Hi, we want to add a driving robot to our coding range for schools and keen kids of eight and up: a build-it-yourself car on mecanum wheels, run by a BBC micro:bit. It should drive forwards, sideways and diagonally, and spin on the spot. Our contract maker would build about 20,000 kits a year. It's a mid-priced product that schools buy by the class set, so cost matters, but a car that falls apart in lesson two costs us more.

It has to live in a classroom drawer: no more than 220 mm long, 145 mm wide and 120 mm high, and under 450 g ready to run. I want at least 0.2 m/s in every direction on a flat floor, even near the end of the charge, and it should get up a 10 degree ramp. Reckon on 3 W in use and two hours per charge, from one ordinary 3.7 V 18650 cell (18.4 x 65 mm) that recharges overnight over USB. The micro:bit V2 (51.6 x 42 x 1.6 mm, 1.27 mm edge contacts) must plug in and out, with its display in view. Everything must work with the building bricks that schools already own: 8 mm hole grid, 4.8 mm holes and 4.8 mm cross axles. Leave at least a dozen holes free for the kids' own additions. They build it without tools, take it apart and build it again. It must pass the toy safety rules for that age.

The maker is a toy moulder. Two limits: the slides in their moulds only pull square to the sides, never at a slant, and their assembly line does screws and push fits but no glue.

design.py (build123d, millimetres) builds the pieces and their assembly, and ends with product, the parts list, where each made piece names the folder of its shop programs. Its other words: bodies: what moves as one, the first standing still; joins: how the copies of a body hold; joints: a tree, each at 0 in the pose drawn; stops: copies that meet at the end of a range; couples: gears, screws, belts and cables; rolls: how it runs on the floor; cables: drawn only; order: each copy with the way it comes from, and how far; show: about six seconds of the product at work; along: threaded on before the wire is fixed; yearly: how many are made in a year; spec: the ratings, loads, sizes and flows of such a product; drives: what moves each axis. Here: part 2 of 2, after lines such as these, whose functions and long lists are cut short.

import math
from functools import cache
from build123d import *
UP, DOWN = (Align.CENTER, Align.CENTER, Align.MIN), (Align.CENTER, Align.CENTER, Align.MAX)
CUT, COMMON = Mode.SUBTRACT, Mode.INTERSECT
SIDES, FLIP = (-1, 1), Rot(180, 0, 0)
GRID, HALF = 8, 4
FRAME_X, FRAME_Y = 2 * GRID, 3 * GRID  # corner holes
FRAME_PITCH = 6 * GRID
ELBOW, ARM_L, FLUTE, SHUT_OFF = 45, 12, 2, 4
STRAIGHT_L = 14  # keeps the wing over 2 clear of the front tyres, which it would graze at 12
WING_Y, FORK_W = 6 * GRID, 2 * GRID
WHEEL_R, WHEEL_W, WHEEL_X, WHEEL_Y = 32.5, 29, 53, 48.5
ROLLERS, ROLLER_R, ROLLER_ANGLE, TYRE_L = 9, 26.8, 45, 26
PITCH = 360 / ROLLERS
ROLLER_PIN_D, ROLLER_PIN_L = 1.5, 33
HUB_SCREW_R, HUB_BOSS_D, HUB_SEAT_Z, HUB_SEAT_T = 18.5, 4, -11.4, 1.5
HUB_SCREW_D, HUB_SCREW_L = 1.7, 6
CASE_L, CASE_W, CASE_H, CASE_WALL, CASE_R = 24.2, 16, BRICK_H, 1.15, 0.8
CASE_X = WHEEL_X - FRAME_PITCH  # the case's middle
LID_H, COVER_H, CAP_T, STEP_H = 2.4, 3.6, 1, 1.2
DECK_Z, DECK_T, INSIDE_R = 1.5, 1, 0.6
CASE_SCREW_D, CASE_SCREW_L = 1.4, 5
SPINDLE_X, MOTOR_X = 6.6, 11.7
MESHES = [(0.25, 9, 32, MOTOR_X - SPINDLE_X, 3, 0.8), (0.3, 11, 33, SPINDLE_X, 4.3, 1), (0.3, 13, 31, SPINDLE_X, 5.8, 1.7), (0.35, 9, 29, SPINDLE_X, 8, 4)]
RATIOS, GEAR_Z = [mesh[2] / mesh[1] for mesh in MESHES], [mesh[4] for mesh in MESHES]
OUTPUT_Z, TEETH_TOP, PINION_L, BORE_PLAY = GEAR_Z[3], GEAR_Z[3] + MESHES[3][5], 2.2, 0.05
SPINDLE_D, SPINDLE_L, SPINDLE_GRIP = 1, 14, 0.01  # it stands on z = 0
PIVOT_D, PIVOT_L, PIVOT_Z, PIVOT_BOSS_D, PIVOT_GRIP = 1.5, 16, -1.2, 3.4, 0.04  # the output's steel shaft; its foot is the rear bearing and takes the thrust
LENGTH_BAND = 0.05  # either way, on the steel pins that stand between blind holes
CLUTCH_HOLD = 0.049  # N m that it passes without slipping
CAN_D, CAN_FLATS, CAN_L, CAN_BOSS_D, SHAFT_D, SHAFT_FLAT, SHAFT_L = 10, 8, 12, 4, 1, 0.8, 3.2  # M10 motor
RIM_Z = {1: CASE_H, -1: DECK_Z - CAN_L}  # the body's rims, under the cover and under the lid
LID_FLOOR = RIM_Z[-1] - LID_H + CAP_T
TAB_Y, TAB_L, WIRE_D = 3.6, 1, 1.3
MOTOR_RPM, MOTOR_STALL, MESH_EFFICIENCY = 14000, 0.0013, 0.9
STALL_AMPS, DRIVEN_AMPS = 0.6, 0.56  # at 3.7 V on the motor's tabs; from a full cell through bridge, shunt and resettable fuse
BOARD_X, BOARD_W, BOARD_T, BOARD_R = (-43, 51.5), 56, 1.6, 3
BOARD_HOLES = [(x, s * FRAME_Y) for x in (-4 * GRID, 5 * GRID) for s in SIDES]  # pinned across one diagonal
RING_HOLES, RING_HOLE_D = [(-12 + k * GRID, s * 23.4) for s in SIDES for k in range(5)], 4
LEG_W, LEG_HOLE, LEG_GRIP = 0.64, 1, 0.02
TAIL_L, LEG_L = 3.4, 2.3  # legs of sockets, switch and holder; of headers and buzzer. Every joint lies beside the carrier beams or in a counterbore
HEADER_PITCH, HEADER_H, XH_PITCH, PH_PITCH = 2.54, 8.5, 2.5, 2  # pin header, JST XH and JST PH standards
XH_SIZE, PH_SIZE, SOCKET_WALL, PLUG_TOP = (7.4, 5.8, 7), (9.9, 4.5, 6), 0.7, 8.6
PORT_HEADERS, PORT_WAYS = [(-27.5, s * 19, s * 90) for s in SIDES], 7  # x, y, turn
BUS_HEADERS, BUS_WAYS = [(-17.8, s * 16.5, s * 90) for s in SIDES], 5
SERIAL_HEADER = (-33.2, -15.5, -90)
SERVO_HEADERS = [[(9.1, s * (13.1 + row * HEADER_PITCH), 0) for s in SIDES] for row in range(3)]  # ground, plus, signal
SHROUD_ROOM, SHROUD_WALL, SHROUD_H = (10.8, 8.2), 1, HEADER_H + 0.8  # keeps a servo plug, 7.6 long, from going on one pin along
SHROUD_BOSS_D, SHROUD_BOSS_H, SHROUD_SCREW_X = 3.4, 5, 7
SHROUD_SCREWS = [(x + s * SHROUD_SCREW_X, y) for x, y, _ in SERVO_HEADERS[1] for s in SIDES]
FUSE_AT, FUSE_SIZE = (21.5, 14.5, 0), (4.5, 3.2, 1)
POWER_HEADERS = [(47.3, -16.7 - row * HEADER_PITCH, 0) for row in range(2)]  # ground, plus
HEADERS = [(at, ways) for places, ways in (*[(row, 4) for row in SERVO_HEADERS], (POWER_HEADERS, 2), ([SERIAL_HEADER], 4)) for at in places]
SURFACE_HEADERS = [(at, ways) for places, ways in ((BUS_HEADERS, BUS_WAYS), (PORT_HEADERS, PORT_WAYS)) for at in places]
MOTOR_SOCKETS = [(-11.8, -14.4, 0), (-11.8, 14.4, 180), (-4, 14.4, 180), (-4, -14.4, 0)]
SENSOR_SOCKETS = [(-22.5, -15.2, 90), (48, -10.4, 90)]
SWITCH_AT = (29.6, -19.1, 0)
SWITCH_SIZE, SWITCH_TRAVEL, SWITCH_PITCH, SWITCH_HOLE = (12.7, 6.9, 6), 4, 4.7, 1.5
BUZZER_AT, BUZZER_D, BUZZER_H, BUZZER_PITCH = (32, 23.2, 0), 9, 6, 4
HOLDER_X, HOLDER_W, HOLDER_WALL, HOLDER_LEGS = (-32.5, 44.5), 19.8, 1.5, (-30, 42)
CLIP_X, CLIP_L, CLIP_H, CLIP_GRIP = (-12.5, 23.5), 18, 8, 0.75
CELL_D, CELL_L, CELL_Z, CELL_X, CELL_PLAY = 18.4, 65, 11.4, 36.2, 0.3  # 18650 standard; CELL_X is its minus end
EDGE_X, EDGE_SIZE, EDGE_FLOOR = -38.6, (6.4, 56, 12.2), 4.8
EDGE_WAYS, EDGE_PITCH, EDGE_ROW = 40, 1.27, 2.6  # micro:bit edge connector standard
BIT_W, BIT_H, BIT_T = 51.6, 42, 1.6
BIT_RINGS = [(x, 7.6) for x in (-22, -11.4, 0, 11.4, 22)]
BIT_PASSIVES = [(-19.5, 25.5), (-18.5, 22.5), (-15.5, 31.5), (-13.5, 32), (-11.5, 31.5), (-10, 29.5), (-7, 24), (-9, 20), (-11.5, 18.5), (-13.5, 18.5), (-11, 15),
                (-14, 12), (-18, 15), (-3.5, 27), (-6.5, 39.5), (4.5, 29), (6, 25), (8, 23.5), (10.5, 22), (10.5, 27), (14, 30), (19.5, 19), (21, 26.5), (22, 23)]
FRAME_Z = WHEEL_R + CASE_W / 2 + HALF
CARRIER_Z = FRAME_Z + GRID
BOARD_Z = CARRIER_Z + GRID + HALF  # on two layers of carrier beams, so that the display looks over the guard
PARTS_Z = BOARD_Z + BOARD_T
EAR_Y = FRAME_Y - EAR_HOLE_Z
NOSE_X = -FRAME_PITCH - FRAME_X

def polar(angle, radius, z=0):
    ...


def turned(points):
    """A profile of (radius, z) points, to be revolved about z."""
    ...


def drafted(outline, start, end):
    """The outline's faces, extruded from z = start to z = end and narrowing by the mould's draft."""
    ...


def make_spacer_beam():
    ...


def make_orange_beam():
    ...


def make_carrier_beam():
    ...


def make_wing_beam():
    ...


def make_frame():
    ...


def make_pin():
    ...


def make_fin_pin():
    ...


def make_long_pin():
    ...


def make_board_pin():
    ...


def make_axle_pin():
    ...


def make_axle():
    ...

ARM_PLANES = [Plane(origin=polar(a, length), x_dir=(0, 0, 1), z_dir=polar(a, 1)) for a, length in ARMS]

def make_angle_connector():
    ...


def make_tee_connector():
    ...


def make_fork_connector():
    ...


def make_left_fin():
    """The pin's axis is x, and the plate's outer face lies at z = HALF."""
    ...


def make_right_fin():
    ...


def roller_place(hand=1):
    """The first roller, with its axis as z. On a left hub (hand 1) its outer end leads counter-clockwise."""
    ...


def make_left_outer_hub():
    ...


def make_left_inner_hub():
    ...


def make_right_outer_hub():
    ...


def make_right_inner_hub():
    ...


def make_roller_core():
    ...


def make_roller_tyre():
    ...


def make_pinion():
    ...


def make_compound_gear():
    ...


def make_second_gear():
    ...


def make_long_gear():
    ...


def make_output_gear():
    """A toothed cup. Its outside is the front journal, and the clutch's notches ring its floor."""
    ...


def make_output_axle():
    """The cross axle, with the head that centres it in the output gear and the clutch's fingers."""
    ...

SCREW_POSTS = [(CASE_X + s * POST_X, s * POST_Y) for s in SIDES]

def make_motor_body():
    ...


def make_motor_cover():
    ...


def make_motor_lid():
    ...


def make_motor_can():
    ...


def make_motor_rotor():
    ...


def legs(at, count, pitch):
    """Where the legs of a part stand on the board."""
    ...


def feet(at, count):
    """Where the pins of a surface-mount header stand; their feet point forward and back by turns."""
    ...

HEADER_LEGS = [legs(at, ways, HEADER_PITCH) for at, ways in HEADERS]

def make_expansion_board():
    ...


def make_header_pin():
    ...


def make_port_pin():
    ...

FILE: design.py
@cache
def header_bar(count):
    with BuildPart() as bar:
        Box(count * HEADER_PITCH, HEADER_PITCH - 0.04, HEADER_PITCH, align=UP)
        with GridLocations(HEADER_PITCH, HEADER_PITCH, count - 1, 2):
            Box(0.6, 0.6, GRID, rotation=(0, 0, 45), mode=CUT)
        with GridLocations(HEADER_PITCH, 0, count, 1):
            Box(LEG_W - LEG_GRIP, LEG_W - LEG_GRIP, GRID, mode=CUT)
    return bar.part


@cache
def make_servo_shroud():
    """A wall round a block of servo pins, with a boss at each end for a screw from under the board."""
    length, width = SHROUD_ROOM
    with BuildPart() as shroud:
        with BuildSketch(mode=Mode.PRIVATE) as wall:
            RectangleRounded(length + 2 * SHROUD_WALL, width + 2 * SHROUD_WALL, SHROUD_WALL)
        add(drafted(wall.sketch, 0, SHROUD_H))
        with BuildSketch(mode=Mode.PRIVATE) as bosses:
            with GridLocations(2 * SHROUD_SCREW_X, 0, 2, 1):
                Circle(SHROUD_BOSS_D / 2)
        add(drafted(bosses.sketch, 0, SHROUD_BOSS_H))
        with BuildSketch(mode=Mode.PRIVATE) as room:
            Rectangle(length, width)
        add(drafted(room.sketch, 0, SHROUD_H + 1), mode=CUT)
        with GridLocations(2 * SHROUD_SCREW_X, 0, 2, 1):
            Cone(0.42 * CASE_SCREW_D, 0.38 * CASE_SCREW_D, CASE_SCREW_L - BOARD_T + 0.6, align=UP, mode=CUT)
    return shroud.part


def make_servo_fuse():
    with BuildPart() as fuse:
        Box(*FUSE_SIZE, align=UP)
    return fuse.part


def make_jumper():
    with BuildPart() as link:
        Box(2 * HEADER_PITCH - 0.1, HEADER_PITCH - 0.1, 6.5, align=UP)
        with GridLocations(HEADER_PITCH, 0, 2, 1):
            Box(LEG_W - LEG_GRIP, LEG_W - LEG_GRIP, 7, align=UP, mode=CUT)
    return link.part


def wire_socket(size, count, pitch):
    """A shrouded socket, keyed by two slots in its -y wall."""
    length, width, height = size
    with BuildPart() as socket:
        Box(length, width, height, align=UP)
        with Locations((0, 0, 2)):
            Box(length - 2 * SOCKET_WALL, width - 2 * SOCKET_WALL, height, align=UP, mode=CUT)
        with Locations((0, -width / 2, 3)), GridLocations(length - 4, 0, 2, 1):
            Box(1, 2, height, align=UP, mode=CUT)
        with Locations((0, 0, -TAIL_L)), GridLocations(pitch, 0, count, 1):
            Box(LEG_W, LEG_W, TAIL_L + height - 1.5, align=UP)
    return socket.part


def make_motor_socket():
    return wire_socket(XH_SIZE, 2, XH_PITCH)


def make_sensor_socket():
    return wire_socket(PH_SIZE, 4, PH_PITCH)


def make_motor_plug():
    length, width, height = XH_SIZE
    with BuildPart() as plug:
        with Locations((0, 0, 2)):
            Box(length - 2 * SOCKET_WALL, width - 2 * SOCKET_WALL, PLUG_TOP - 2, align=UP)
        with Locations((0, 0, PLUG_TOP)):
            Box(length - 0.2, width - 0.8, 1, align=DOWN)
        with Locations((0, SOCKET_WALL - width / 2, 3.2)), GridLocations(length - 4, 0, 2, 1):
            Box(0.8, 1.2, PLUG_TOP - 3.2, align=UP)
        with GridLocations(XH_PITCH, 0, 2, 1):
            Box(LEG_W - LEG_GRIP, LEG_W - LEG_GRIP, height - 1, align=UP, mode=CUT)
        with Locations((0, 0, PLUG_TOP)), GridLocations(XH_PITCH, 0, 2, 1):
            Box(1.8, 1.8, 2, align=DOWN, mode=CUT)
    return plug.part


def make_switch_body():
    length, width, height = SWITCH_SIZE
    with BuildPart() as body:
        Box(length, width, height, align=UP)
        with Locations((0, 0, height)):
            Box(2 * SWITCH_TRAVEL + 0.2, 4, 1, align=DOWN, mode=CUT)
        with Locations((0, 0, 2.5)), GridLocations(7.6, width, 2, 2):
            Box(2.2, 0.8, 1.4, mode=CUT)
        with GridLocations(0, width, 1, 2):
            Box(1, 0.8, 3, align=UP, mode=CUT)
        with GridLocations(SWITCH_PITCH, 0, 3, 1):
            Box(1.2, 0.4, TAIL_L, align=DOWN)
    return body.part


def make_switch_lever():
    with BuildPart() as lever:
        with Locations((-SWITCH_TRAVEL / 2, 0, SWITCH_SIZE[2] - 0.95)):
            Box(SWITCH_TRAVEL, 3.8, 5.5, align=UP)
        chamfer(lever.edges().group_by(Axis.Z)[-1], 0.3)
    return lever.part


def make_buzzer():
    with BuildPart() as buzzer:
        Cylinder(BUZZER_D / 2, BUZZER_H, align=UP)
        fillet(buzzer.edges().group_by(Axis.Z)[-1], 0.4)
        with Locations((0, 0, BUZZER_H)):
            Cylinder(0.9, 2, align=DOWN, mode=CUT)
        with GridLocations(BUZZER_PITCH, 0, 2, 1):
            Cylinder(0.3, LEG_L, align=DOWN)
    return buzzer.part


def make_cell():
    with BuildPart() as cell:
        Cylinder(CELL_D / 2, CELL_L - 1.2, align=UP)
        chamfer(cell.edges().filter_by(GeomType.CIRCLE), 0.45)
        Cylinder(3.3, CELL_L, align=UP)
    return cell.part


def make_cell_holder():
    front, back = HOLDER_X
    with BuildPart() as holder:
        with BuildSketch(Plane.YZ.offset(front)):
            Rectangle(HOLDER_W, CELL_Z / 2, align=(Align.CENTER, Align.MIN))
        extrude(amount=back - front)
        for x in (front, back - HOLDER_WALL):
            with BuildSketch(Plane.YZ.offset(x)) as plate:
                Rectangle(HOLDER_W + 1, 2 * CELL_Z - 0.6, align=(Align.CENTER, Align.MIN))
                fillet(plate.vertices().group_by(Axis.Y)[-1], 7.5)
            extrude(amount=HOLDER_WALL)
        with BuildSketch(Plane.XZ) as clips:
            with Locations(*[(x, 0) for x in CLIP_X]):
                Rectangle(CLIP_L, CELL_Z + CLIP_H, align=(Align.CENTER, Align.MIN))
            fillet(clips.vertices().group_by(Axis.Y)[-1], 2)
        extrude(amount=CELL_D / 2 + 0.3, both=True)
        for x in CLIP_X:
            with BuildSketch(Plane.YZ.offset(x)), Locations((0, CELL_Z)):
                Circle(CELL_D / 2 + 1.2)
            extrude(amount=CLIP_L / 2, both=True)
        with Locations((sum(HOLDER_X) / 2, 0, CELL_Z)):  # the clips' mouth
            Box(back - front - 2 * HOLDER_WALL, CELL_D - 2 * CLIP_GRIP, CELL_D, align=UP, mode=CUT)
        with BuildSketch(Plane.YZ.offset(front + HOLDER_WALL)), Locations((0, CELL_Z + CELL_PLAY / 2)):  # bay for an 18650 cell
            Circle((CELL_D + CELL_PLAY) / 2)
        extrude(amount=back - front - 2 * HOLDER_WALL, mode=CUT)
        with BuildSketch(Plane.YZ), Locations((0, CELL_Z)):  # rivet holes
            Circle(1.5)
        extrude(amount=back, both=True, mode=CUT)
    return holder.part


def make_cell_contacts():
    front, back = HOLDER_X
    plus, seat = CELL_X - CELL_L, back - HOLDER_WALL - 0.4
    coil = Helix(pitch=(seat - CELL_X - 0.5) / 2.5, height=seat - CELL_X - 0.5, radius=7, cone_angle=-16)
    with BuildPart() as spring:
        with BuildSketch(Plane(coil @ 0, z_dir=coil % 0)):
            Circle(0.5)
        sweep(path=coil, is_frenet=True)
    with BuildPart() as contacts:
        for face, way, button in ((front, 1, plus - front), (back, -1, HOLDER_WALL + 0.4)):
            with Locations(Location((face, 0, CELL_Z), (0, way * 90, 0))):
                Cylinder(3.4, 0.3, align=DOWN)
                Cylinder(1.5, button, align=UP)
                with Locations((0, 0, HOLDER_WALL)):
                    Cylinder(7.5 if way < 0 else 3.4, 0.4, align=UP)
                Cylinder(1, 1.5, mode=CUT)
        with Locations(*[(x, 0, 0) for x in HOLDER_LEGS]):
            Cylinder(0.6, TAIL_L, align=DOWN)
    return Part([*contacts.part.solids(), *(Location((seat - 0.3, 0, CELL_Z), (0, -90, 0)) * spring.part).solids()])


def make_edge_socket():
    width, length, height = EDGE_SIZE
    with BuildPart() as socket:
        with Locations((0, 0, 1.6)):
            Box(width, length, height - 1.6, align=UP)
        fillet(socket.edges().filter_by(Axis.Z), 1)
        Box(2 * EDGE_ROW - 2.2, length - 3, 1.6, align=UP)
        with Locations((0, 0, EDGE_FLOOR)):
            Box(BIT_T - LEG_GRIP, BIT_W + 0.2, height, align=UP, mode=CUT)
    return socket.part


def make_edge_contacts():
    with BuildPart() as tails:
        with GridLocations(2 * EDGE_ROW, EDGE_PITCH, 2, EDGE_WAYS):
            Box(1.6, 0.4, 1.6, align=UP)
    return tails.part


# The micro:bit lies in its own x and y, with the chip side up and the contacts along y = 0.

def make_microbit():
    with BuildPart() as bit:
        with BuildSketch():
            RectangleRounded(BIT_W, BIT_H, 2.5, align=(Align.CENTER, Align.MIN))
            with Locations(*BIT_RINGS):
                Circle(RING_HOLE_D / 2, mode=CUT)
            with Locations(*[(x, 0) for x, _ in BIT_RINGS[1:-1]]):
                Circle(1.5, mode=CUT)
        extrude(amount=-BIT_T)
        for x, y, side, high in ((0, 21, 9, 3), (-13, 25, 7, 0.9), (16.5, 23, 5, 0.9), (-18, 12, 2, 1)):  # speaker, processor, USB chip, compass
            with Locations((x, y)):
                Box(side, side, high, rotation=(0, 0, 45), align=UP)
        with Locations((10.8, 37)):  # reset button
            Box(6, 6, 3.2, align=UP)
            Cylinder(1.7, 4.4, align=UP)
        with Locations((0, BIT_H / 2, -BIT_T)), GridLocations(40, 0, 2, 1):  # buttons A and B
            Box(6, 6, 3.2, align=DOWN)
            Cylinder(1.7, 4.4, align=DOWN)
    return bit.part


def make_microbit_rings():
    with BuildPart() as rings:
        with Locations(*[(x, y, -BIT_T / 2) for x, y in BIT_RINGS]):
            Cylinder(RING_HOLE_D / 2, BIT_T)
            Cylinder(RING_HOLE_D / 2 - 0.15, BIT_T, mode=CUT)
        with Locations((-6.5, 32)):  # microphone
            Box(2.6, 3.6, 1, rotation=(0, 0, 45), align=UP)
        with Locations((24.3, 17), (24.3, 27)):  # battery pads
            Box(1.6, 3.4, 0.1, align=UP)
    return rings.part


def make_microbit_usb():
    with BuildPart() as metal:
        with Locations((0, BIT_H - 2.2, 1.3)):
            Box(7.6, 5.4, 2.6)
            chamfer(metal.edges().filter_by(Axis.Y).group_by(Axis.Z)[0], 0.8)
            with Locations((0, 1, 0.15)):
                Box(6.6, 5.4, 1.5, mode=CUT)
            with Locations((0, 0.6, 1.2)), GridLocations(4.6, 0, 2, 1):
                Box(0.8, 1, 1, mode=CUT)
        with Locations((-20.5, 20), (17, 15)):  # crystals
            Box(2.5, 2, 0.7, rotation=(0, 0, 45), align=UP)
        with Locations(*BIT_PASSIVES):
            Box(1.1, 0.6, 0.5, rotation=(0, 0, 45), align=UP)
    return metal.part


def make_microbit_inlet():
    with BuildPart() as inlet:
        with Locations((20.3, BIT_H - 4, 0)):
            Box(7.8, 6.5, 5.2, align=UP)
            with Locations((0, 1, SOCKET_WALL)):
                Box(6.2, 6.5, 3.8, align=UP, mode=CUT)
            with Locations((0, -2, 5.2)), GridLocations(3.6, 0, 2, 1):
                Box(1, 4, 0.6, mode=CUT)
    return inlet.part


def make_microbit_display():
    with BuildPart() as leds:
        with Locations((0, BIT_H / 2, -BIT_T)), GridLocations(4, 4, 5, 5):
            Box(0.9, 1.7, 0.6, align=DOWN)
    return leds.part


# ---------------------------------------------------------------- standard parts

def dowel(d, length):
    with BuildPart() as rod:
        Cylinder(d / 2, length, align=UP)
        chamfer(rod.edges().filter_by(GeomType.CIRCLE), d / 10)
    return rod.part


def make_roller_pin():
    return dowel(ROLLER_PIN_D, ROLLER_PIN_L)


def make_spindle():
    return dowel(SPINDLE_D, SPINDLE_L)


def make_output_shaft():
    return dowel(PIVOT_D, PIVOT_L)


def tapping_screw(d, length):
    with BuildPart() as screw:
        revolve(turned([(0, -length), (0.1 * d, -length), (d / 2, 0.8 * d - length), (d / 2, 0), (0.95 * d, 0), (0.95 * d, 0.48 * d), (0.66 * d, 0.83 * d), (0, 0.83 * d)]), Axis.Z)
        with Locations((0, 0, 0.83 * d)), PolarLocations(0, 2, angular_range=180):
            Box(d, 0.25 * d, 0.45 * d, align=DOWN, mode=CUT)
    return screw.part


def make_hub_screw():
    return tapping_screw(HUB_SCREW_D, HUB_SCREW_L)


def make_case_screw():
    return tapping_screw(CASE_SCREW_D, CASE_SCREW_L)


# ---------------------------------------------------------------- places

def facing(origin, z_dir, x_dir):
    return Plane(origin=origin, z_dir=z_dir, x_dir=x_dir).location


def on_board(x, y, turn):
    return Pos(x, y, PARTS_Z) * Rot(0, 0, turn)


def meshed(mesh, turn, towards):
    """How far that mesh's pinion is turned, seen from its wheel in that direction."""
    return towards + 180 + 180 / MESHES[mesh][1] - (turn - towards) * RATIOS[mesh]


def gear_train(motor, wheel):
    """The places of the output, the three compound gears from the motor on, and the rotor."""
    output = (motor.inverse() * wheel).x_axis.direction
    turns = [math.degrees(math.atan2(output.Y, output.X))]
    for mesh, towards in ((3, 0), (2, 180), (1, 0), (0, 0)):
        turns.append(meshed(mesh, turns[-1], towards))
    gears = [motor * Pos(SPINDLE_X * (1 - k % 2), 0, GEAR_Z[k]) * Rot(0, 0, turns[3 - k]) for k in range(3)]
    return motor * Rot(0, 0, turns[0]), gears, motor * Pos(MOTOR_X, 0, DECK_Z) * Rot(0, 0, turns[4])


CORNERS = {"front left": (-1, -1), "front right": (-1, 1), "rear right": (1, 1), "rear left": (1, -1)}
WHEEL_TURNS = (108, 113, 101, 86)
HANDS = [sx * sy for sx, sy in CORNERS.values()]
MOTORS = [facing((sx * WHEEL_X, sy * EAR_Y, WHEEL_R), (0, sy, 0), (-sx, 0, 0)) for sx, sy in CORNERS.values()]
WHEELS = [facing((sx * WHEEL_X, sy * WHEEL_Y, WHEEL_R), (0, sy, 0), Rot(0, -turn, 0).x_axis.direction) for (sx, sy), turn in zip(CORNERS.values(), WHEEL_TURNS)]
ROLLER_PLACES = [wheel * Rot(0, 0, k * PITCH) * roller_place(hand) for wheel, hand in zip(WHEELS, HANDS) for k in range(ROLLERS)]
OUTPUTS, GEARS, ROTORS = zip(*map(gear_train, MOTORS, WHEELS))
CASE_SCREWS = [m * Pos(x, y, RIM_Z[way] + way * STEP_H) * turn for m in MOTORS for way, turn in ((-1, FLIP), (1, Pos())) for x, y in SCREW_POSTS] + [Pos(x, y, BOARD_Z) * FLIP for x, y in SHROUD_SCREWS]
HUB_SCREWS = [wheel * Pos(polar(k * 120, HUB_SCREW_R, HUB_SEAT_Z)) * FLIP for wheel in WHEELS for k in range(3)]

# The wing leans forward: its z runs down and ahead, its y up and ahead, its x to the left.
OUT = Vector(-polar(ELBOW, 1).X, 0, -polar(ELBOW, 1).Y)
WING_X, GUARD_Z = NOSE_X - HALF - STRAIGHT_L, FRAME_Z + HALF + STRAIGHT_L
WING = facing((WING_X, 0, FRAME_Z), OUT, (0, -1, 0))
GUARD = facing((NOSE_X, 0, GUARD_Z), -OUT, (0, 1, 0))
ELBOWS = ([facing((WING_X, k * 2 * GRID, FRAME_Z), (0, -1, 0), (1, 0, 0)) for k in (-1, 0, 1)]
          + [facing((NOSE_X, s * GRID, GUARD_Z), (0, 1, 0), (0, 0, -1)) for s in SIDES])
TEES = [WING * Pos(-s * WING_Y, 0, 2 * GRID) for s in SIDES]
FIN_PINS = [tee * Pos(x, 2 * GRID, -HALF) for tee, s in zip(TEES, SIDES) for x in (-s * HALF, s * HALF)]
FINS = [FIN_PINS[0] * facing((0, 0, 0), (1, 0, 0), (0, 0, -1)), FIN_PINS[2] * facing((0, 0, 0), (0, -1, 0), (0, 0, -1))]
MOTOR_PINS = [Pos(sx * FRAME_PITCH + s * FRAME_X, sy * FRAME_Y, FRAME_Z - HALF) for sx, sy in CORNERS.values() for s in SIDES]
CARRIER_PINS = [Pos(sx * FRAME_X, sy * FRAME_Y, FRAME_Z + HALF) for sy in SIDES for sx in SIDES]
STACK_PINS = [Pos(sx * 6 * GRID, sy * FRAME_Y, CARRIER_Z + HALF) for sy in SIDES for sx in SIDES]  # between the two layers of carrier beams
WING_PINS = [WING * Pos(-s * x, 0, 2 * GRID + HALF) for s in SIDES for x in (3 * GRID, WING_Y - GRID, WING_Y + GRID)]
LONG_PINS = [facing((sx * (FRAME_X + HALF), sy * 2 * GRID, FRAME_Z), (sx, 0, 0), (0, 1, 0)) for sx in SIDES for sy in SIDES]
BIT = facing((EDGE_X + BIT_T / 2, 0, PARTS_Z + EDGE_FLOOR), (1, 0, 0), (0, 1, 0))
JUMPER = on_board(*PORT_HEADERS[1]) * Pos(2.5 * HEADER_PITCH, 0, LEG_W + HEADER_PITCH)


# ---------------------------------------------------------------- motor leads

def wound(inner_y, outer_y, angles):
    """Points on a turn round the rear cross member; 0 degrees is its outer face, 90 its top."""
    points = []
    for angle in angles:
        p = polar(angle, 6.5 if angle % 90 else 6.1)
        points.append((p.X - NOSE_X, inner_y + (outer_y - inner_y) * min(1, (1 + polar(angle, 1).X) * 0.7), FRAME_Z + p.Y))
    return points


def underside(side):
    """From a front motor's notch round to the middle of the car, and back between the motors."""
    return [(-64, side * 8, 32.2), (-67, side * 5, 30), (-62, side * 2, 29), (-45, side * 1.8, 34), (0, side * 2, 37.5), (40, side * 2, 35)]


UPWARD, DOWNWARD = range(-45, 226, 45), range(180, -136, -45)
LEAD_WAYS = [
    [*underside(-1), (56, -2.4, 35), *wound(-2.6, -2.6, UPWARD), (64, -6.5, 36.5), (69.5, -11.5, 39), (71, -12.4, 45), (66, -12.8, 64), (54, -13.2, 74.5),
     (40, -13.6, 77.6), (10, -14, 78.6), (-5, -14.4, 80.4)],
    [*underside(1), (52, 0.6, 36), (57.2, 0, 40), *wound(0, 1.2, DOWNWARD), (56, 1.6, 44), (57, 7, 49), (57, 15, 50.6), (55, 24.5, 52.4), (49, 29.6, 53),
     (36, 29.6, 53), (20, 29.6, 61.8), (11, 29.5, 66.4), (5, 27.5, 71.5), (-1, 24.5, 77.5), (-7, 19.5, 82.5)],
    [(64, 7.9, 32.6), (66.5, 5.8, 35.6), (63, 4.5, 37.4), (59.4, 4.5, 39.8), *wound(5.2, 8.6, DOWNWARD[:-1]), (58.8, 2.8, 38.4), (54.6, 4.4, 44), (54.6, 8.4, 60), (52.4, 11, 67.6),
     (45, 12.2, 70), (34, 12.4, 73.5), (21, 12.6, 76.8), (10, 13.2, 78), (1, 14.2, 78.8)],
    [(64, -7.8, 33), (68, -6.6, 36), *wound(-5.2, -6, UPWARD), (64, -8, 38), (69.2, -9, 40), (70.6, -9.4, 45), (65.6, -9.8, 64), (54, -10.4, 74.2),
     (42, -11.6, 76.6), (20, -12.4, 77), (3, -14, 78.6)],
]


def wire(n, pole):
    """One core of a motor's lead, from its tab on the motor to its contact in the plug."""
    gap, inside = pole * (WIRE_D / 2 + 0.03), LID_FLOOR + WIRE_D / 2
    in_case = [(MOTOR_X - 0.6, pole * TAB_Y), (MOTOR_X / 2, pole * (TAB_Y - 0.8)), (-2, gap), (CASE_X - CASE_L / 2 - 0.5, gap)]
    x, y = legs(MOTOR_SOCKETS[n], 2, XH_PITCH)[pole > 0]
    points = [(MOTORS[n] * Pos(a, b, inside)).position for a, b in in_case]
    points += [Vector(a, b + gap, c) for a, b, c in LEAD_WAYS[n]] + [Vector(x + 1, y, PARTS_Z + PLUG_TOP + 2.6), Vector(x, y, PARTS_Z + PLUG_TOP - 1)]
    ways = [(b - p).normalized() + (p - a).normalized() for a, p, b in zip(points, points[1:], points[2:])]
    ways = [points[1] - points[0], *ways, Vector(0, 0, -1)]
    ways[2] = ways[3] = points[3] - points[2]
    return {"d": WIRE_D, "finish": "red plastic" if pole > 0 else "black plastic", "through": [["chassis", list(p), list(w.normalized())] for p, w in zip(points, ways)]}


if __name__ == "__main__":
    frame, spacer, carrier, orange = make_frame(), make_spacer_beam(), make_carrier_beam(), make_orange_beam()
    short_pin, fin_pin, long_pin, board_pin, axle_pin = make_pin(), make_fin_pin(), make_long_pin(), make_board_pin(), make_axle_pin()
    elbow, tee, fork, axle = make_angle_connector(), make_tee_connector(), make_fork_connector(), make_axle()
    left_outer, left_inner, right_outer, right_inner = make_left_outer_hub(), make_left_inner_hub(), make_right_outer_hub(), make_right_inner_hub()
    core, tyre, roller_pin, hub_screw = make_roller_core(), make_roller_tyre(), make_roller_pin(), make_hub_screw()
    body, cover, lid, case_screw, spindle = make_motor_body(), make_motor_cover(), make_motor_lid(), make_case_screw(), make_spindle()
    can, rotor, pinion, gear, second_gear = make_motor_can(), make_motor_rotor(), make_pinion(), make_compound_gear(), make_second_gear()
    long_gear, output, output_axle, output_shaft = make_long_gear(), make_output_gear(), make_output_axle(), make_output_shaft()
    motor_socket, sensor_socket, plug, header_pin, port_pin = make_motor_socket(), make_sensor_socket(), make_motor_plug(), make_header_pin(), make_port_pin()
    assembly = Compound(children=[
        *[Pos(k * FRAME_PITCH, 0, FRAME_Z) * frame for k in (-1, 0, 1)],  # Frame
        *[facing((s * FRAME_PITCH / 2, 0, FRAME_Z), (1, 0, 0), (0, 1, 0)) * spacer for s in SIDES],  # Spacer beam
        *[place * long_pin for place in LONG_PINS],  # Long pin
        *[Pos(0, s * FRAME_Y, CARRIER_Z + up) * carrier for up in (0, GRID) for s in SIDES],  # Carrier beam
        *[place * short_pin for place in MOTOR_PINS + CARRIER_PINS + WING_PINS + STACK_PINS],  # Pin
        *[place * elbow for place in ELBOWS],  # Angle connector
        *[place * end.location * axle_pin for place in ELBOWS for end in ARM_PLANES],  # Axle pin
        *[place * Pos(0, 0, 2 * GRID) * orange for place in (WING, GUARD)],  # Orange beam
        WING * Pos(0, 0, 3 * GRID) * make_wing_beam(),  # Wing beam-1
        *[place * tee for place in TEES],  # Tee connector
        *[place * Pos(0, GRID, 0) * fork for place in TEES],  # Fork connector
        *[place * Pos(0, GRID, 0) * Rot(0, 90, 0) * axle for place in TEES],  # Axle
        *[place * fin_pin for place in FIN_PINS[::2]],  # Fin pin
        *[place * short_pin for place in FIN_PINS[1::2]],  # Spare pin
        FINS[0] * make_left_fin(),  # Left fin-1
        FINS[1] * make_right_fin(),  # Right fin-1
        *[place * body for place in MOTORS],  # Motor body
        *[place * cover for place in MOTORS],  # Motor cover
        *[place * lid for place in MOTORS],  # Motor lid
        *[place * case_screw for place in CASE_SCREWS],  # Case screw
        *[place * Pos(SPINDLE_X, 0, 0) * spindle for place in MOTORS],  # Spindle
        *[place * Pos(MOTOR_X, 0, DECK_Z) * can for place in MOTORS],  # Motor can
        *[place * rotor for place in ROTORS],  # Motor rotor
        *[place * Pos(0, 0, SHAFT_L - PINION_L) * pinion for place in ROTORS],  # Pinion
        *[train[0] * gear for train in GEARS],  # Compound gear
        *[train[1] * second_gear for train in GEARS],  # Second gear
        *[train[2] * long_gear for train in GEARS],  # Long gear
        *[place * output for place in OUTPUTS],  # Output gear
        *[place * output_axle for place in OUTPUTS],  # Output axle
        *[place * Pos(0, 0, PIVOT_Z) * output_shaft for place in OUTPUTS],  # Output shaft
        *[place * left_outer for place in WHEELS[::2]],  # Left outer hub
        *[place * left_inner for place in WHEELS[::2]],  # Left inner hub
        *[place * right_outer for place in WHEELS[1::2]],  # Right outer hub
        *[place * right_inner for place in WHEELS[1::2]],  # Right inner hub
        *[place * hub_screw for place in HUB_SCREWS],  # Hub screw
        *[place * Pos(0, 0, -ROLLER_PIN_L / 2) * roller_pin for place in ROLLER_PLACES],  # Roller pin
        *[place * core for place in ROLLER_PLACES],  # Roller core
        *[place * tyre for place in ROLLER_PLACES],  # Roller tyre
        *[Pos(x, y, BOARD_Z) * board_pin for x, y in BOARD_HOLES[1:3]],  # Board pin
        Pos(0, 0, BOARD_Z) * make_expansion_board(),  # Expansion board-1
        *[on_board(*at) * Pos(0, 0, LEG_W) * header_bar(PORT_WAYS) for at in PORT_HEADERS],  # Port header
        *[on_board(*at) * port_pin for header in SURFACE_HEADERS for at in feet(*header)],  # Port pin
        *[on_board(*at) * Pos(0, 0, LEG_W) * header_bar(BUS_WAYS) for at in BUS_HEADERS],  # Bus header
        *[on_board(*at) * header_bar(4) for at in SERVO_HEADERS[0]],  # Servo ground header
        *[on_board(*at) * header_bar(4) for at in SERVO_HEADERS[1]],  # Servo plus header
        *[on_board(*at) * header_bar(4) for at in SERVO_HEADERS[2]],  # Servo signal header
        *[on_board(*at) * make_servo_shroud() for at in SERVO_HEADERS[1]],  # Servo shroud
        on_board(*FUSE_AT) * make_servo_fuse(),  # Servo fuse-1
        on_board(*POWER_HEADERS[0]) * header_bar(2),  # Ground header-1
        on_board(*POWER_HEADERS[1]) * header_bar(2),  # Plus header-1
        on_board(*SERIAL_HEADER) * header_bar(4),  # Serial header-1
        *[on_board(x, y, 0) * header_pin for row in HEADER_LEGS for x, y in row],  # Header pin
        JUMPER * make_jumper(),  # Jumper-1
        *[on_board(*at) * motor_socket for at in MOTOR_SOCKETS],  # Motor socket
        *[on_board(*at) * plug for at in MOTOR_SOCKETS],  # Motor plug
        *[on_board(*at) * sensor_socket for at in SENSOR_SOCKETS],  # Sensor socket
        on_board(*SWITCH_AT) * make_switch_body(),  # Power switch-1
        on_board(*SWITCH_AT) * make_switch_lever(),  # Power switch lever-1
        on_board(*BUZZER_AT) * make_buzzer(),  # Buzzer-1
        on_board(0, 0, 0) * make_cell_holder(),  # Cell holder-1
        on_board(0, 0, 0) * make_cell_contacts(),  # Cell contacts-1
        Pos(CELL_X, 0, PARTS_Z + CELL_Z) * Rot(0, -90, 0) * make_cell(),  # Cell-1
        on_board(EDGE_X, 0, 0) * make_edge_socket(),  # Edge socket-1
        on_board(EDGE_X, 0, 0) * make_edge_contacts(),  # Edge socket contacts-1
        BIT * make_microbit(),  # Microbit-1
        BIT * make_microbit_rings(),  # Microbit rings-1
        BIT * make_microbit_usb(),  # Microbit USB socket-1
        BIT * make_microbit_inlet(),  # Microbit battery socket-1
        BIT * make_microbit_display(),  # Microbit display-1
    ])


# ---------------------------------------------------------------- product

def copies(name, count, start=0):
    return [f"{name}-{start + k + 1}" for k in range(count)]


def made(folder, material, colour):
    return {"folder": folder, "material": material, "finish": f"{colour} plastic"}


def bought(name, material, finish, grams):
    return {"bought": name, "material": material, "finish": finish, "grams": grams}


def hinge(name, on, place, axis=None, **more):
    return {"name": name, "type": "hinge", "on": on, "moves": name, "at": list(place.position), "axis": axis or list(place.z_axis.direction), **more}


def put(names, way=None, travel=20):
    names = [names] if isinstance(names, str) else names
    return {"put": names, "from": list(way), "travel": travel} if way else {"put": names}

YELLOW, BLUE, ORANGE, RED, GREY, BLACK, TAN, WHITE = "#f7cb12", "#0c55a8", "#f9761c", "#dc1f1a", "#b4b9b8", "#232324", "#dfc48a", "#f1f0ec"
ACETAL, ABOVE, BELOW, FORWARD = "acetal (POM)", (0, 0, 1), (0, 0, -1), [0, -1, 0]  # a wheel that turns about FORWARD drives the car ahead
DC_MOTOR = f"small brushed DC motor M10, 3.7 V, {MOTOR_RPM} rpm, stall {MOTOR_STALL} N m at {STALL_AMPS} A, with D-cut shaft and suppression capacitor"
SWITCH = "slide switch SPDT SS-12D10, 12.7 x 6.9, 4 mm travel, 0.5 A DC"
HOLDER = "battery holder 1 x 18650 with solder pins"
EDGE_SOCKET = "upright edge connector socket 2 x 40, 1.27 mm pitch"
MICROBIT = "BBC micro:bit V2 controller board, 3.3 V 0.1 W, with radio, accelerometer and compass"
HEADER = f"breakaway pin strip, 2.54 mm pitch, with {LEG_L} mm tails"
PORT_HEADER = "surface-mount pin strip, 2.54 mm pitch, with staggered feet"

pieces = {
    "Frame": made("frame", "ABS", YELLOW),
    "Spacer beam": made("spacer_beam", "ABS", GREY),
    "Carrier beam": made("carrier_beam", "ABS", BLUE),
    "Orange beam": made("orange_beam", "ABS", ORANGE),
    "Wing beam": made("wing_beam", "ABS", YELLOW),
    "Pin": made("pin", "PA6", BLACK),
    "Fin pin": {**made("fin_pin", "PA6", TAN), "flexible": True},  # its arms, 0.8 thick, are sprung 0.1 each into fork and fin
    "Spare pin": made("pin", "PA6", TAN),
    "Long pin": made("long_pin", "PA6", BLUE),
    "Board pin": made("board_pin", "PA6", TAN),
    "Axle pin": made("axle_pin", "PA6", BLUE),
    "Axle": made("axle", ACETAL, RED),
    "Angle connector": made("angle_connector", "ABS", GREY),
    "Tee connector": made("tee_connector", "ABS", GREY),
    "Fork connector": made("fork_connector", "ABS", BLACK),
    "Left fin": made("left_fin", "ABS", ORANGE),
    "Right fin": made("right_fin", "ABS", ORANGE),
    "Motor body": made("motor_body", "ABS", RED),
    "Motor cover": made("motor_cover", "ABS", RED),
    "Motor lid": made("motor_lid", "ABS", RED),
    "Pinion": made("pinion", "PA6", WHITE),
    "Compound gear": made("compound_gear", ACETAL, WHITE),
    "Second gear": made("second_gear", ACETAL, WHITE),
    "Long gear": made("long_gear", ACETAL, WHITE),
    "Output gear": made("output_gear", ACETAL, WHITE),
    "Output axle": made("output_axle", ACETAL, WHITE),
    "Left outer hub": made("left_outer_hub", "ABS", GREY),
    "Left inner hub": made("left_inner_hub", "ABS", GREY),
    "Right outer hub": made("right_outer_hub", "ABS", GREY),
    "Right inner hub": made("right_inner_hub", "ABS", GREY),
    "Roller core": made("roller_core", ACETAL, WHITE),
    "Roller tyre": {"folder": "roller_tyre", "material": "TPE", "finish": "#38393a rubber"},
    "Expansion board": {"folder": "expansion_board", "material": "FR4", "finish": "#1d1e20 plastic"},
    "Roller pin": {"bought": f"ISO2338 {ROLLER_PIN_D}x{ROLLER_PIN_L}"},  # both are longer than the standard lists: ground wire, cut to length within LENGTH_BAND
    "Spindle": {"bought": f"ISO2338 {SPINDLE_D}x{SPINDLE_L}"},
    "Output shaft": bought(f"hardened dowel pin {PIVOT_D} m6 x {PIVOT_L}, steel, ISO 8734, length within {LENGTH_BAND}", "hardened steel", "steel", 0.22),
    "Hub screw": {"bought": f"TAPPING {HUB_SCREW_D}x{HUB_SCREW_L}"},
    "Case screw": {"bought": f"TAPPING {CASE_SCREW_D}x{CASE_SCREW_L}"},
    "Motor can": bought(DC_MOTOR, "steel", "zinc steel", 2.6),
    "Motor rotor": bought(DC_MOTOR, "steel", "copper", 1.2),
    "Port header": bought(PORT_HEADER, "PA6", "black plastic", 0.14),
    "Port pin": bought(PORT_HEADER, "brass", "gold", 0.035),
    "Serial header": bought(HEADER, "PBT", "black plastic", 0.08),
    "Bus header": bought(PORT_HEADER, "PA6", "black plastic", 0.1),
    "Servo ground header": bought(HEADER, "PBT", "black plastic", 0.08),
    "Servo plus header": bought(HEADER, "PBT", f"{RED} plastic", 0.08),
    "Servo signal header": bought(HEADER, "PBT", f"{YELLOW} plastic", 0.08),
    "Servo shroud": made("servo_shroud", "ABS", BLACK),
    "Servo fuse": bought("resettable fuse 1812, 4.5 x 3.2, holds 1.1 A, trips at 2.2 A", "FR4", "#2f6b46 plastic", 0.05),
    "Ground header": bought(HEADER, "PBT", "black plastic", 0.04),
    "Plus header": bought(HEADER, "PBT", f"{RED} plastic", 0.04),
    "Header pin": bought(HEADER, "brass", "gold", 0.035),
    "Jumper": bought("jumper link, 2.54 mm pitch", "PBT", "black plastic", 0.12),
    "Motor socket": bought("JST XH socket B2B-XH-A, 3 A", "PA6", f"{WHITE} plastic", 0.25),
    "Motor plug": bought("JST XH plug XHP-2 with crimp contacts, 3 A", "PA6", f"{WHITE} plastic", 0.2),
    "Sensor socket": bought("JST PH socket B4B-PH-K, 2 A", "PA6", f"{WHITE} plastic", 0.25),
    "Power switch": bought(SWITCH, "zinc steel", "zinc steel", 1.4),
    "Power switch lever": bought(SWITCH, "POM", "black plastic", 0.15),
    "Buzzer": bought("magnetic buzzer 9 x 6, 3 V, 42 ohm", "PBT", "black plastic", 0.8),
    "Cell holder": bought(HOLDER, "PP", "black plastic", 7),
    "Cell contacts": {**bought(HOLDER, "spring steel, nickel plated", "nickel", 1.5), "flexible": True},
    "Cell": bought("lithium-ion battery cell 18650, 3.7 V, 1.9 Ah", "steel", "#0b86f0 plastic", 44),
    "Edge socket": bought(EDGE_SOCKET, "PA6", "#3a3b40 plastic", 4),
    "Edge socket contacts": bought(EDGE_SOCKET, "phosphor bronze", "tin", 0.6),
    "Microbit": bought(MICROBIT, "FR4", "#24282d plastic", 7.6),
    "Microbit rings": bought(MICROBIT, "copper", "gold", 0.2),
    "Microbit USB socket": bought(MICROBIT, "stainless steel", "stainless steel", 0.4),
    "Microbit battery socket": bought(MICROBIT, "PA6", "#eadfc8 plastic", 0.3),
    "Microbit display": bought(MICROBIT, "epoxy", f"{WHITE} plastic", 0.1),
}
bodies, joints, stops, couples, drives, joins, order, tyres = {"chassis": []}, [], [], [], [], [], [], []

# The four drives: motor, three compound gears, output gear with its slip clutch, wheel and nine rollers each.
PEAK_TORQUE = min(CLUTCH_HOLD, MOTOR_STALL * DRIVEN_AMPS / STALL_AMPS * math.prod(RATIOS) * MESH_EFFICIENCY ** len(MESHES))
for n, (corner, (sx, sy)) in enumerate(CORNERS.items()):
    wheel, outward, inward = f"{corner} wheel", (0, sy, 0), (0, -sy, 0)
    hand = "Left" if HANDS[n] > 0 else "Right"
    outer_hub, inner_hub = f"{hand} outer hub-{n // 2 + 1}", f"{hand} inner hub-{n // 2 + 1}"
    case, motor, shaft, first, spindle = (f"{name}-{n + 1}" for name in ("Motor body", "Motor can", "Motor rotor", "Pinion", "Spindle"))
    last, stub, pivot = (f"Output {name}-{n + 1}" for name in ("gear", "axle", "shaft"))
    stages, screws = [f"{name} gear-{n + 1}" for name in ("Compound", "Second", "Long")], copies("Case screw", 4, 4 * n)
    pins, cores, treads = (copies(name, ROLLERS, ROLLERS * n) for name in ("Roller pin", "Roller core", "Roller tyre"))
    bodies[wheel] = [outer_hub, inner_hub, last, stub, pivot, *pins, *copies("Hub screw", 3, 3 * n)]
    joints.append(hinge(wheel, "chassis", WHEELS[n], FORWARD))
    drives.append({"joint": wheel, "by": [motor, shaft], "rated": 0.015, "peak": round(PEAK_TORQUE, 3), "speed": round(6 * MOTOR_RPM / math.prod(RATIOS))})
    tyres.append([wheel, *treads])
    before = (wheel, last)
    train = [(f"{corner} rotor", [first, shaft], ROTORS[n]), *[(f"{corner} gear {k + 1}", [stages[k]], GEARS[n][k]) for k in range(3)]]
    for (name, members, place), ratio in zip(train[::-1], RATIOS[::-1]):
        bodies[name] = members
        joints.append(hinge(name, "chassis", place, FORWARD))
        couples.append({"follows": name, "drive": before[0], "ratio": -ratio, "between": [members[0], before[1]]})
        before = (name, members[0])
    joins += [[first, shaft, "press"], [stub, outer_hub, "press"], *[[p, outer_hub, "press"] for p in pins]]  # on the shaft's flat; in the hub's fingers; in its seats
    joins += [[spindle, case, "press"], [pivot, stub, "press"]]  # light push fits; what keeps these pins is the blind hole at each end
    order.append({"group": f"{corner} motor", "steps": [put([motor, shaft]), put(first, outward, 5)]})
    order.append({"group": f"{corner} gearmotor", "steps": [
        put(case), put([spindle, pivot], outward), put(f"@{corner} motor", inward), put(f"Motor lid-{n + 1}", inward), put(screws[:2], inward),
        *[put(g, outward) for g in (*stages, last, stub)], put(f"Motor cover-{n + 1}", outward), put(screws[2:], outward)]})  # the lead is soldered on before the lid, the gears greased before the cover
    laid = []
    for k in range(ROLLERS):
        name, place = f"{corner} roller {k + 1}", ROLLER_PLACES[ROLLERS * n + k]
        bodies[name] = [cores[k], treads[k]]
        joints.append(hinge(name, wheel, place))
        joins.append([treads[k], cores[k], "overmould"])
        order.append({"group": name, "steps": [put(cores[k]), put(treads[k], place.z_axis.direction, 30), put(pins[k], place.z_axis.direction, 35)]})
        laid.append(put(f"@{name}", -place.z_axis.direction, 40))
    order.append({"group": wheel, "steps": [put(outer_hub), *laid, put(inner_hub, inward), put(copies("Hub screw", 3, 3 * n), inward)]})

# The expansion board with its soldered parts
BARS = [*[c for row in ("ground", "plus", "signal") for c in copies(f"Servo {row} header", 2)], "Ground header-1", "Plus header-1", "Serial header-1", *copies("Bus header", 2), *copies("Port header", 2)]
BAR_PINS = [copies(name, ways, sum(n for _, n in rows[:k])) for name, rows in (("Header pin", HEADERS), ("Port pin", SURFACE_HEADERS)) for k, (_, ways) in enumerate(rows)]
SOLDERED = [["Edge socket contacts-1", "Edge socket-1"], ["Power switch-1", "Power switch lever-1"],
            *[[c] for c in ("Buzzer-1", "Servo fuse-1", *copies("Motor socket", 4), *copies("Sensor socket", 2))], ["Cell contacts-1", "Cell holder-1"]]
joins += [[name, "Expansion board-1", "solder"] for name in [unit[0] for unit in SOLDERED] + sum(BAR_PINS, [])]
joins += [[post, bar, "press"] for bar, posts in zip(BARS, BAR_PINS) for post in posts] + [["Cell-1", "Cell holder-1", "snap"]]
joins += [[f"Microbit {name}-1", "Microbit-1", "solder"] for name in ("USB socket", "battery socket", "display")]
PLUGGED = [("Microbit-1", "Edge socket-1"), *[("Jumper-1", post) for post in BAR_PINS[-1][-2:]], *zip(copies("Motor plug", 4), copies("Motor socket", 4))]
joins += [[*pair, "press"] for pair in PLUGGED]  # held by spring contacts, and pulled out by hand
bodies["power switch"] = ["Power switch lever-1"]
joints.append({"name": "power switch", "type": "slide", "on": "chassis", "moves": "power switch", "at": list(on_board(*SWITCH_AT).position), "axis": [1, 0, 0], "range": [0, SWITCH_TRAVEL]})
order.append({"group": "board", "steps": [
    put("Expansion board-1"), *[put([bar, *posts], ABOVE) for bar, posts in zip(BARS, BAR_PINS)], *[put(unit, ABOVE) for unit in SOLDERED],
    put(copies("Servo shroud", 2), ABOVE), put(copies("Case screw", 4, 16), BELOW), put("Jumper-1", ABOVE)]})

# The pinned frame, the wing and the guard
PINNED = {
    **{f"Long pin-{k + 1}": ["Frame-2", f"Spacer beam-{k // 2 + 1}", f"Frame-{k // 2 * 2 + 1}"] for k in range(4)},
    **{f"Pin-{k + 1}": [f"Frame-{k // 4 * 2 + 1}", f"Motor body-{k // 2 + 1}"] for k in range(8)},
    **{f"Pin-{k + 9}": ["Frame-2", f"Carrier beam-{k // 2 + 1}"] for k in range(4)},
    **{f"Pin-{k + 19}": [f"Carrier beam-{k // 2 + 1}", f"Carrier beam-{k // 2 + 3}"] for k in range(4)},
    **{f"Pin-{k + 13}": ["Wing beam-1", f"Tee connector-{k // 3 + 1}" if k % 3 else "Orange beam-1"] for k in range(6)},
    **{f"Axle pin-{k + 1}": [f"Orange beam-{k // 6 + 1}" if k % 2 else "Frame-1"] for k in range(10)},
    **{f"{kind} pin-{k}": [f"Fork connector-{k}"] for kind in ("Fin", "Spare") for k in (1, 2)},
    **{f"Board pin-{k + 1}": [f"Carrier beam-{4 - k}", "Expansion board-1"] for k in range(2)},
}
joins += [[p, held, "snap"] for p, holes in PINNED.items() for held in holes]
joins += [[f"Axle pin-{k + 1}", f"Angle connector-{k // 2 + 1}", "press"] for k in range(10)]
joins += [[f"Axle-{k}", f"{name} connector-{k}", "press"] for k in (1, 2) for name in ("Tee", "Fork")]
FIN_RANGES = [-210, 86], [-176, 120]  # either way until the fin meets the spare pin beside it
for k, side in enumerate(("Left", "Right")):
    fin, fin_pin, spare_pin = f"{side} fin-1", f"Fin pin-{k + 1}", f"Spare pin-{k + 1}"
    bodies[f"{side.lower()} fin"] = [fin]
    joints.append(hinge(f"{side.lower()} fin", "chassis", FIN_PINS[2 * k], range=FIN_RANGES[k], holds_by=[fin_pin, fin]))
    stops += [{"joint": f"{side.lower()} fin", "at": end, "between": [fin, spare_pin]} for end in FIN_RANGES[k]]
    joins.append([fin_pin, fin, "snap"])
    order.append({"group": f"{side.lower()} wing tip", "steps": [
        put(f"Tee connector-{k + 1}"), put(f"Fork connector-{k + 1}", WING.y_axis.direction), put(f"Axle-{k + 1}", (0, SIDES[k], 0)),
        put([fin_pin, spare_pin], -OUT), put(fin, -OUT)]})
ELBOW_PINS = copies("Axle pin", 10)
order += [
    put("Frame-2"),
    *[step for k, s in enumerate(SIDES) for step in (put(copies("Long pin", 2, 2 * k), (s, 0, 0)), put(f"Spacer beam-{k + 1}", (s, 0, 0)), put(f"Frame-{2 * k + 1}", (s, 0, 0)))],
    put(copies("Pin", 8), BELOW), *[put(f"@{corner} gearmotor", BELOW) for corner in CORNERS],
    put(copies("Pin", 4, 8), ABOVE), put(copies("Carrier beam", 2), ABOVE),
    put(copies("Pin", 4, 18), ABOVE), put(copies("Carrier beam", 2, 2), ABOVE),
    put(ELBOW_PINS[0:6:2], (-1, 0, 0)), put(copies("Angle connector", 3), (-1, 0, 0)), put(ELBOW_PINS[1:6:2], OUT), put("Orange beam-1", OUT),
    {"group": "wing", "steps": [put("Wing beam-1"), put(copies("Pin", 6, 12), -OUT), put("@left wing tip", -OUT), put("@right wing tip", -OUT)]}, put("@wing", OUT, 50),
    put(ELBOW_PINS[6::2], ABOVE), put(copies("Angle connector", 2, 3), ABOVE), put(ELBOW_PINS[7::2], -OUT), put("Orange beam-2", -OUT),
    put(copies("Board pin", 2), ABOVE), put("@board", ABOVE, 30), put(copies("Motor plug", 4), ABOVE),  # the plugs come crimped on the leads, which are wound first
    *[put(f"@{corner} wheel", (0, sy, 0), 35) for corner, (sx, sy) in CORNERS.items()],
    put("Cell-1", ABOVE, 30), put([f"{name}-1" for name in pieces if name.startswith("Microbit")], ABOVE),
]


product = {
    "name": "RacerBit mecanum wheel robot car kit for micro:bit",
    "yearly": 20000,
    "pieces": pieces,
    "bodies": bodies,
    "joins": joins,
    "joints": joints,
    "stops": stops,
    "couples": couples,
    "drives": drives,
    "rolls": {"along": [-1, 0, 0], "wheels": tyres},  # it also runs sideways and askew, and spins on the spot
    # Rails: VBAT, 3.7 V and 5 A from the cell through a 5 A fuse and a protection that trips at 6.8 A; VM, the same behind a P-channel MOSFET (SiS415DNT, 20 V, 10 milliohm).
    # The power switch (0.5 A), which is the only stop, carries that MOSFET's gate current alone, under 5 mA; when it opens, a pull-up shuts the MOSFET and cuts off all of VM.
    # VM feeds the motor bridges (2.3 A with all four stalled), the step-up converter (0.8 A), the buzzer (0.1 A) and the pins for 3.3 to 6 V brick servos (1.1 A in all, through a resettable fuse of their own).
    # 5 V, 0.5 A from the step-up converter, through a resettable fuse that holds 0.75 A, for colour LEDs, power pins and regulator;
    # 3.3 V, 0.3 A from the regulator for micro:bit, PWM chip and both sensor sockets;
    # 5 V, 0.5 A in at the USB socket for the charger (0.26 A) and the 5 V rail.
    # Each motor (0.6 A at stall) hangs on half a DRV8411 (1.65 to 11 V, 4 A peak, 0.4 ohm) on VM, which chops at 0.6 A on reversal, through a resettable fuse that holds 0.2 A
    # and cuts a stalled motor off, an XH plug (3 A) and a red and a black core of 26 AWG.
    # There are no brakes, encoders or fans; the sensors are on the micro:bit, which the edge socket feeds.
    "cables": [wire(n, pole) for n in range(4) for pole in SIDES],
    "order": order,
    "show": [
        {"move": {"power switch": SWITCH_TRAVEL}, "light": True, "seconds": 0.5},
        {"move": {"roll": 220}, "seconds": 2.2},
        {"move": {"roll": 0}, "seconds": 2.2},
        {"move": {name: 360 for name in bodies if "roller" in name}, "seconds": 1.1},
    ],
    "spec": {"size": [None, 2 * WHEEL_Y + WHEEL_W, None], "grams": 390, "volts": 3.7, "watts": 3, "run_hours": 2, "use": "toy"},
}
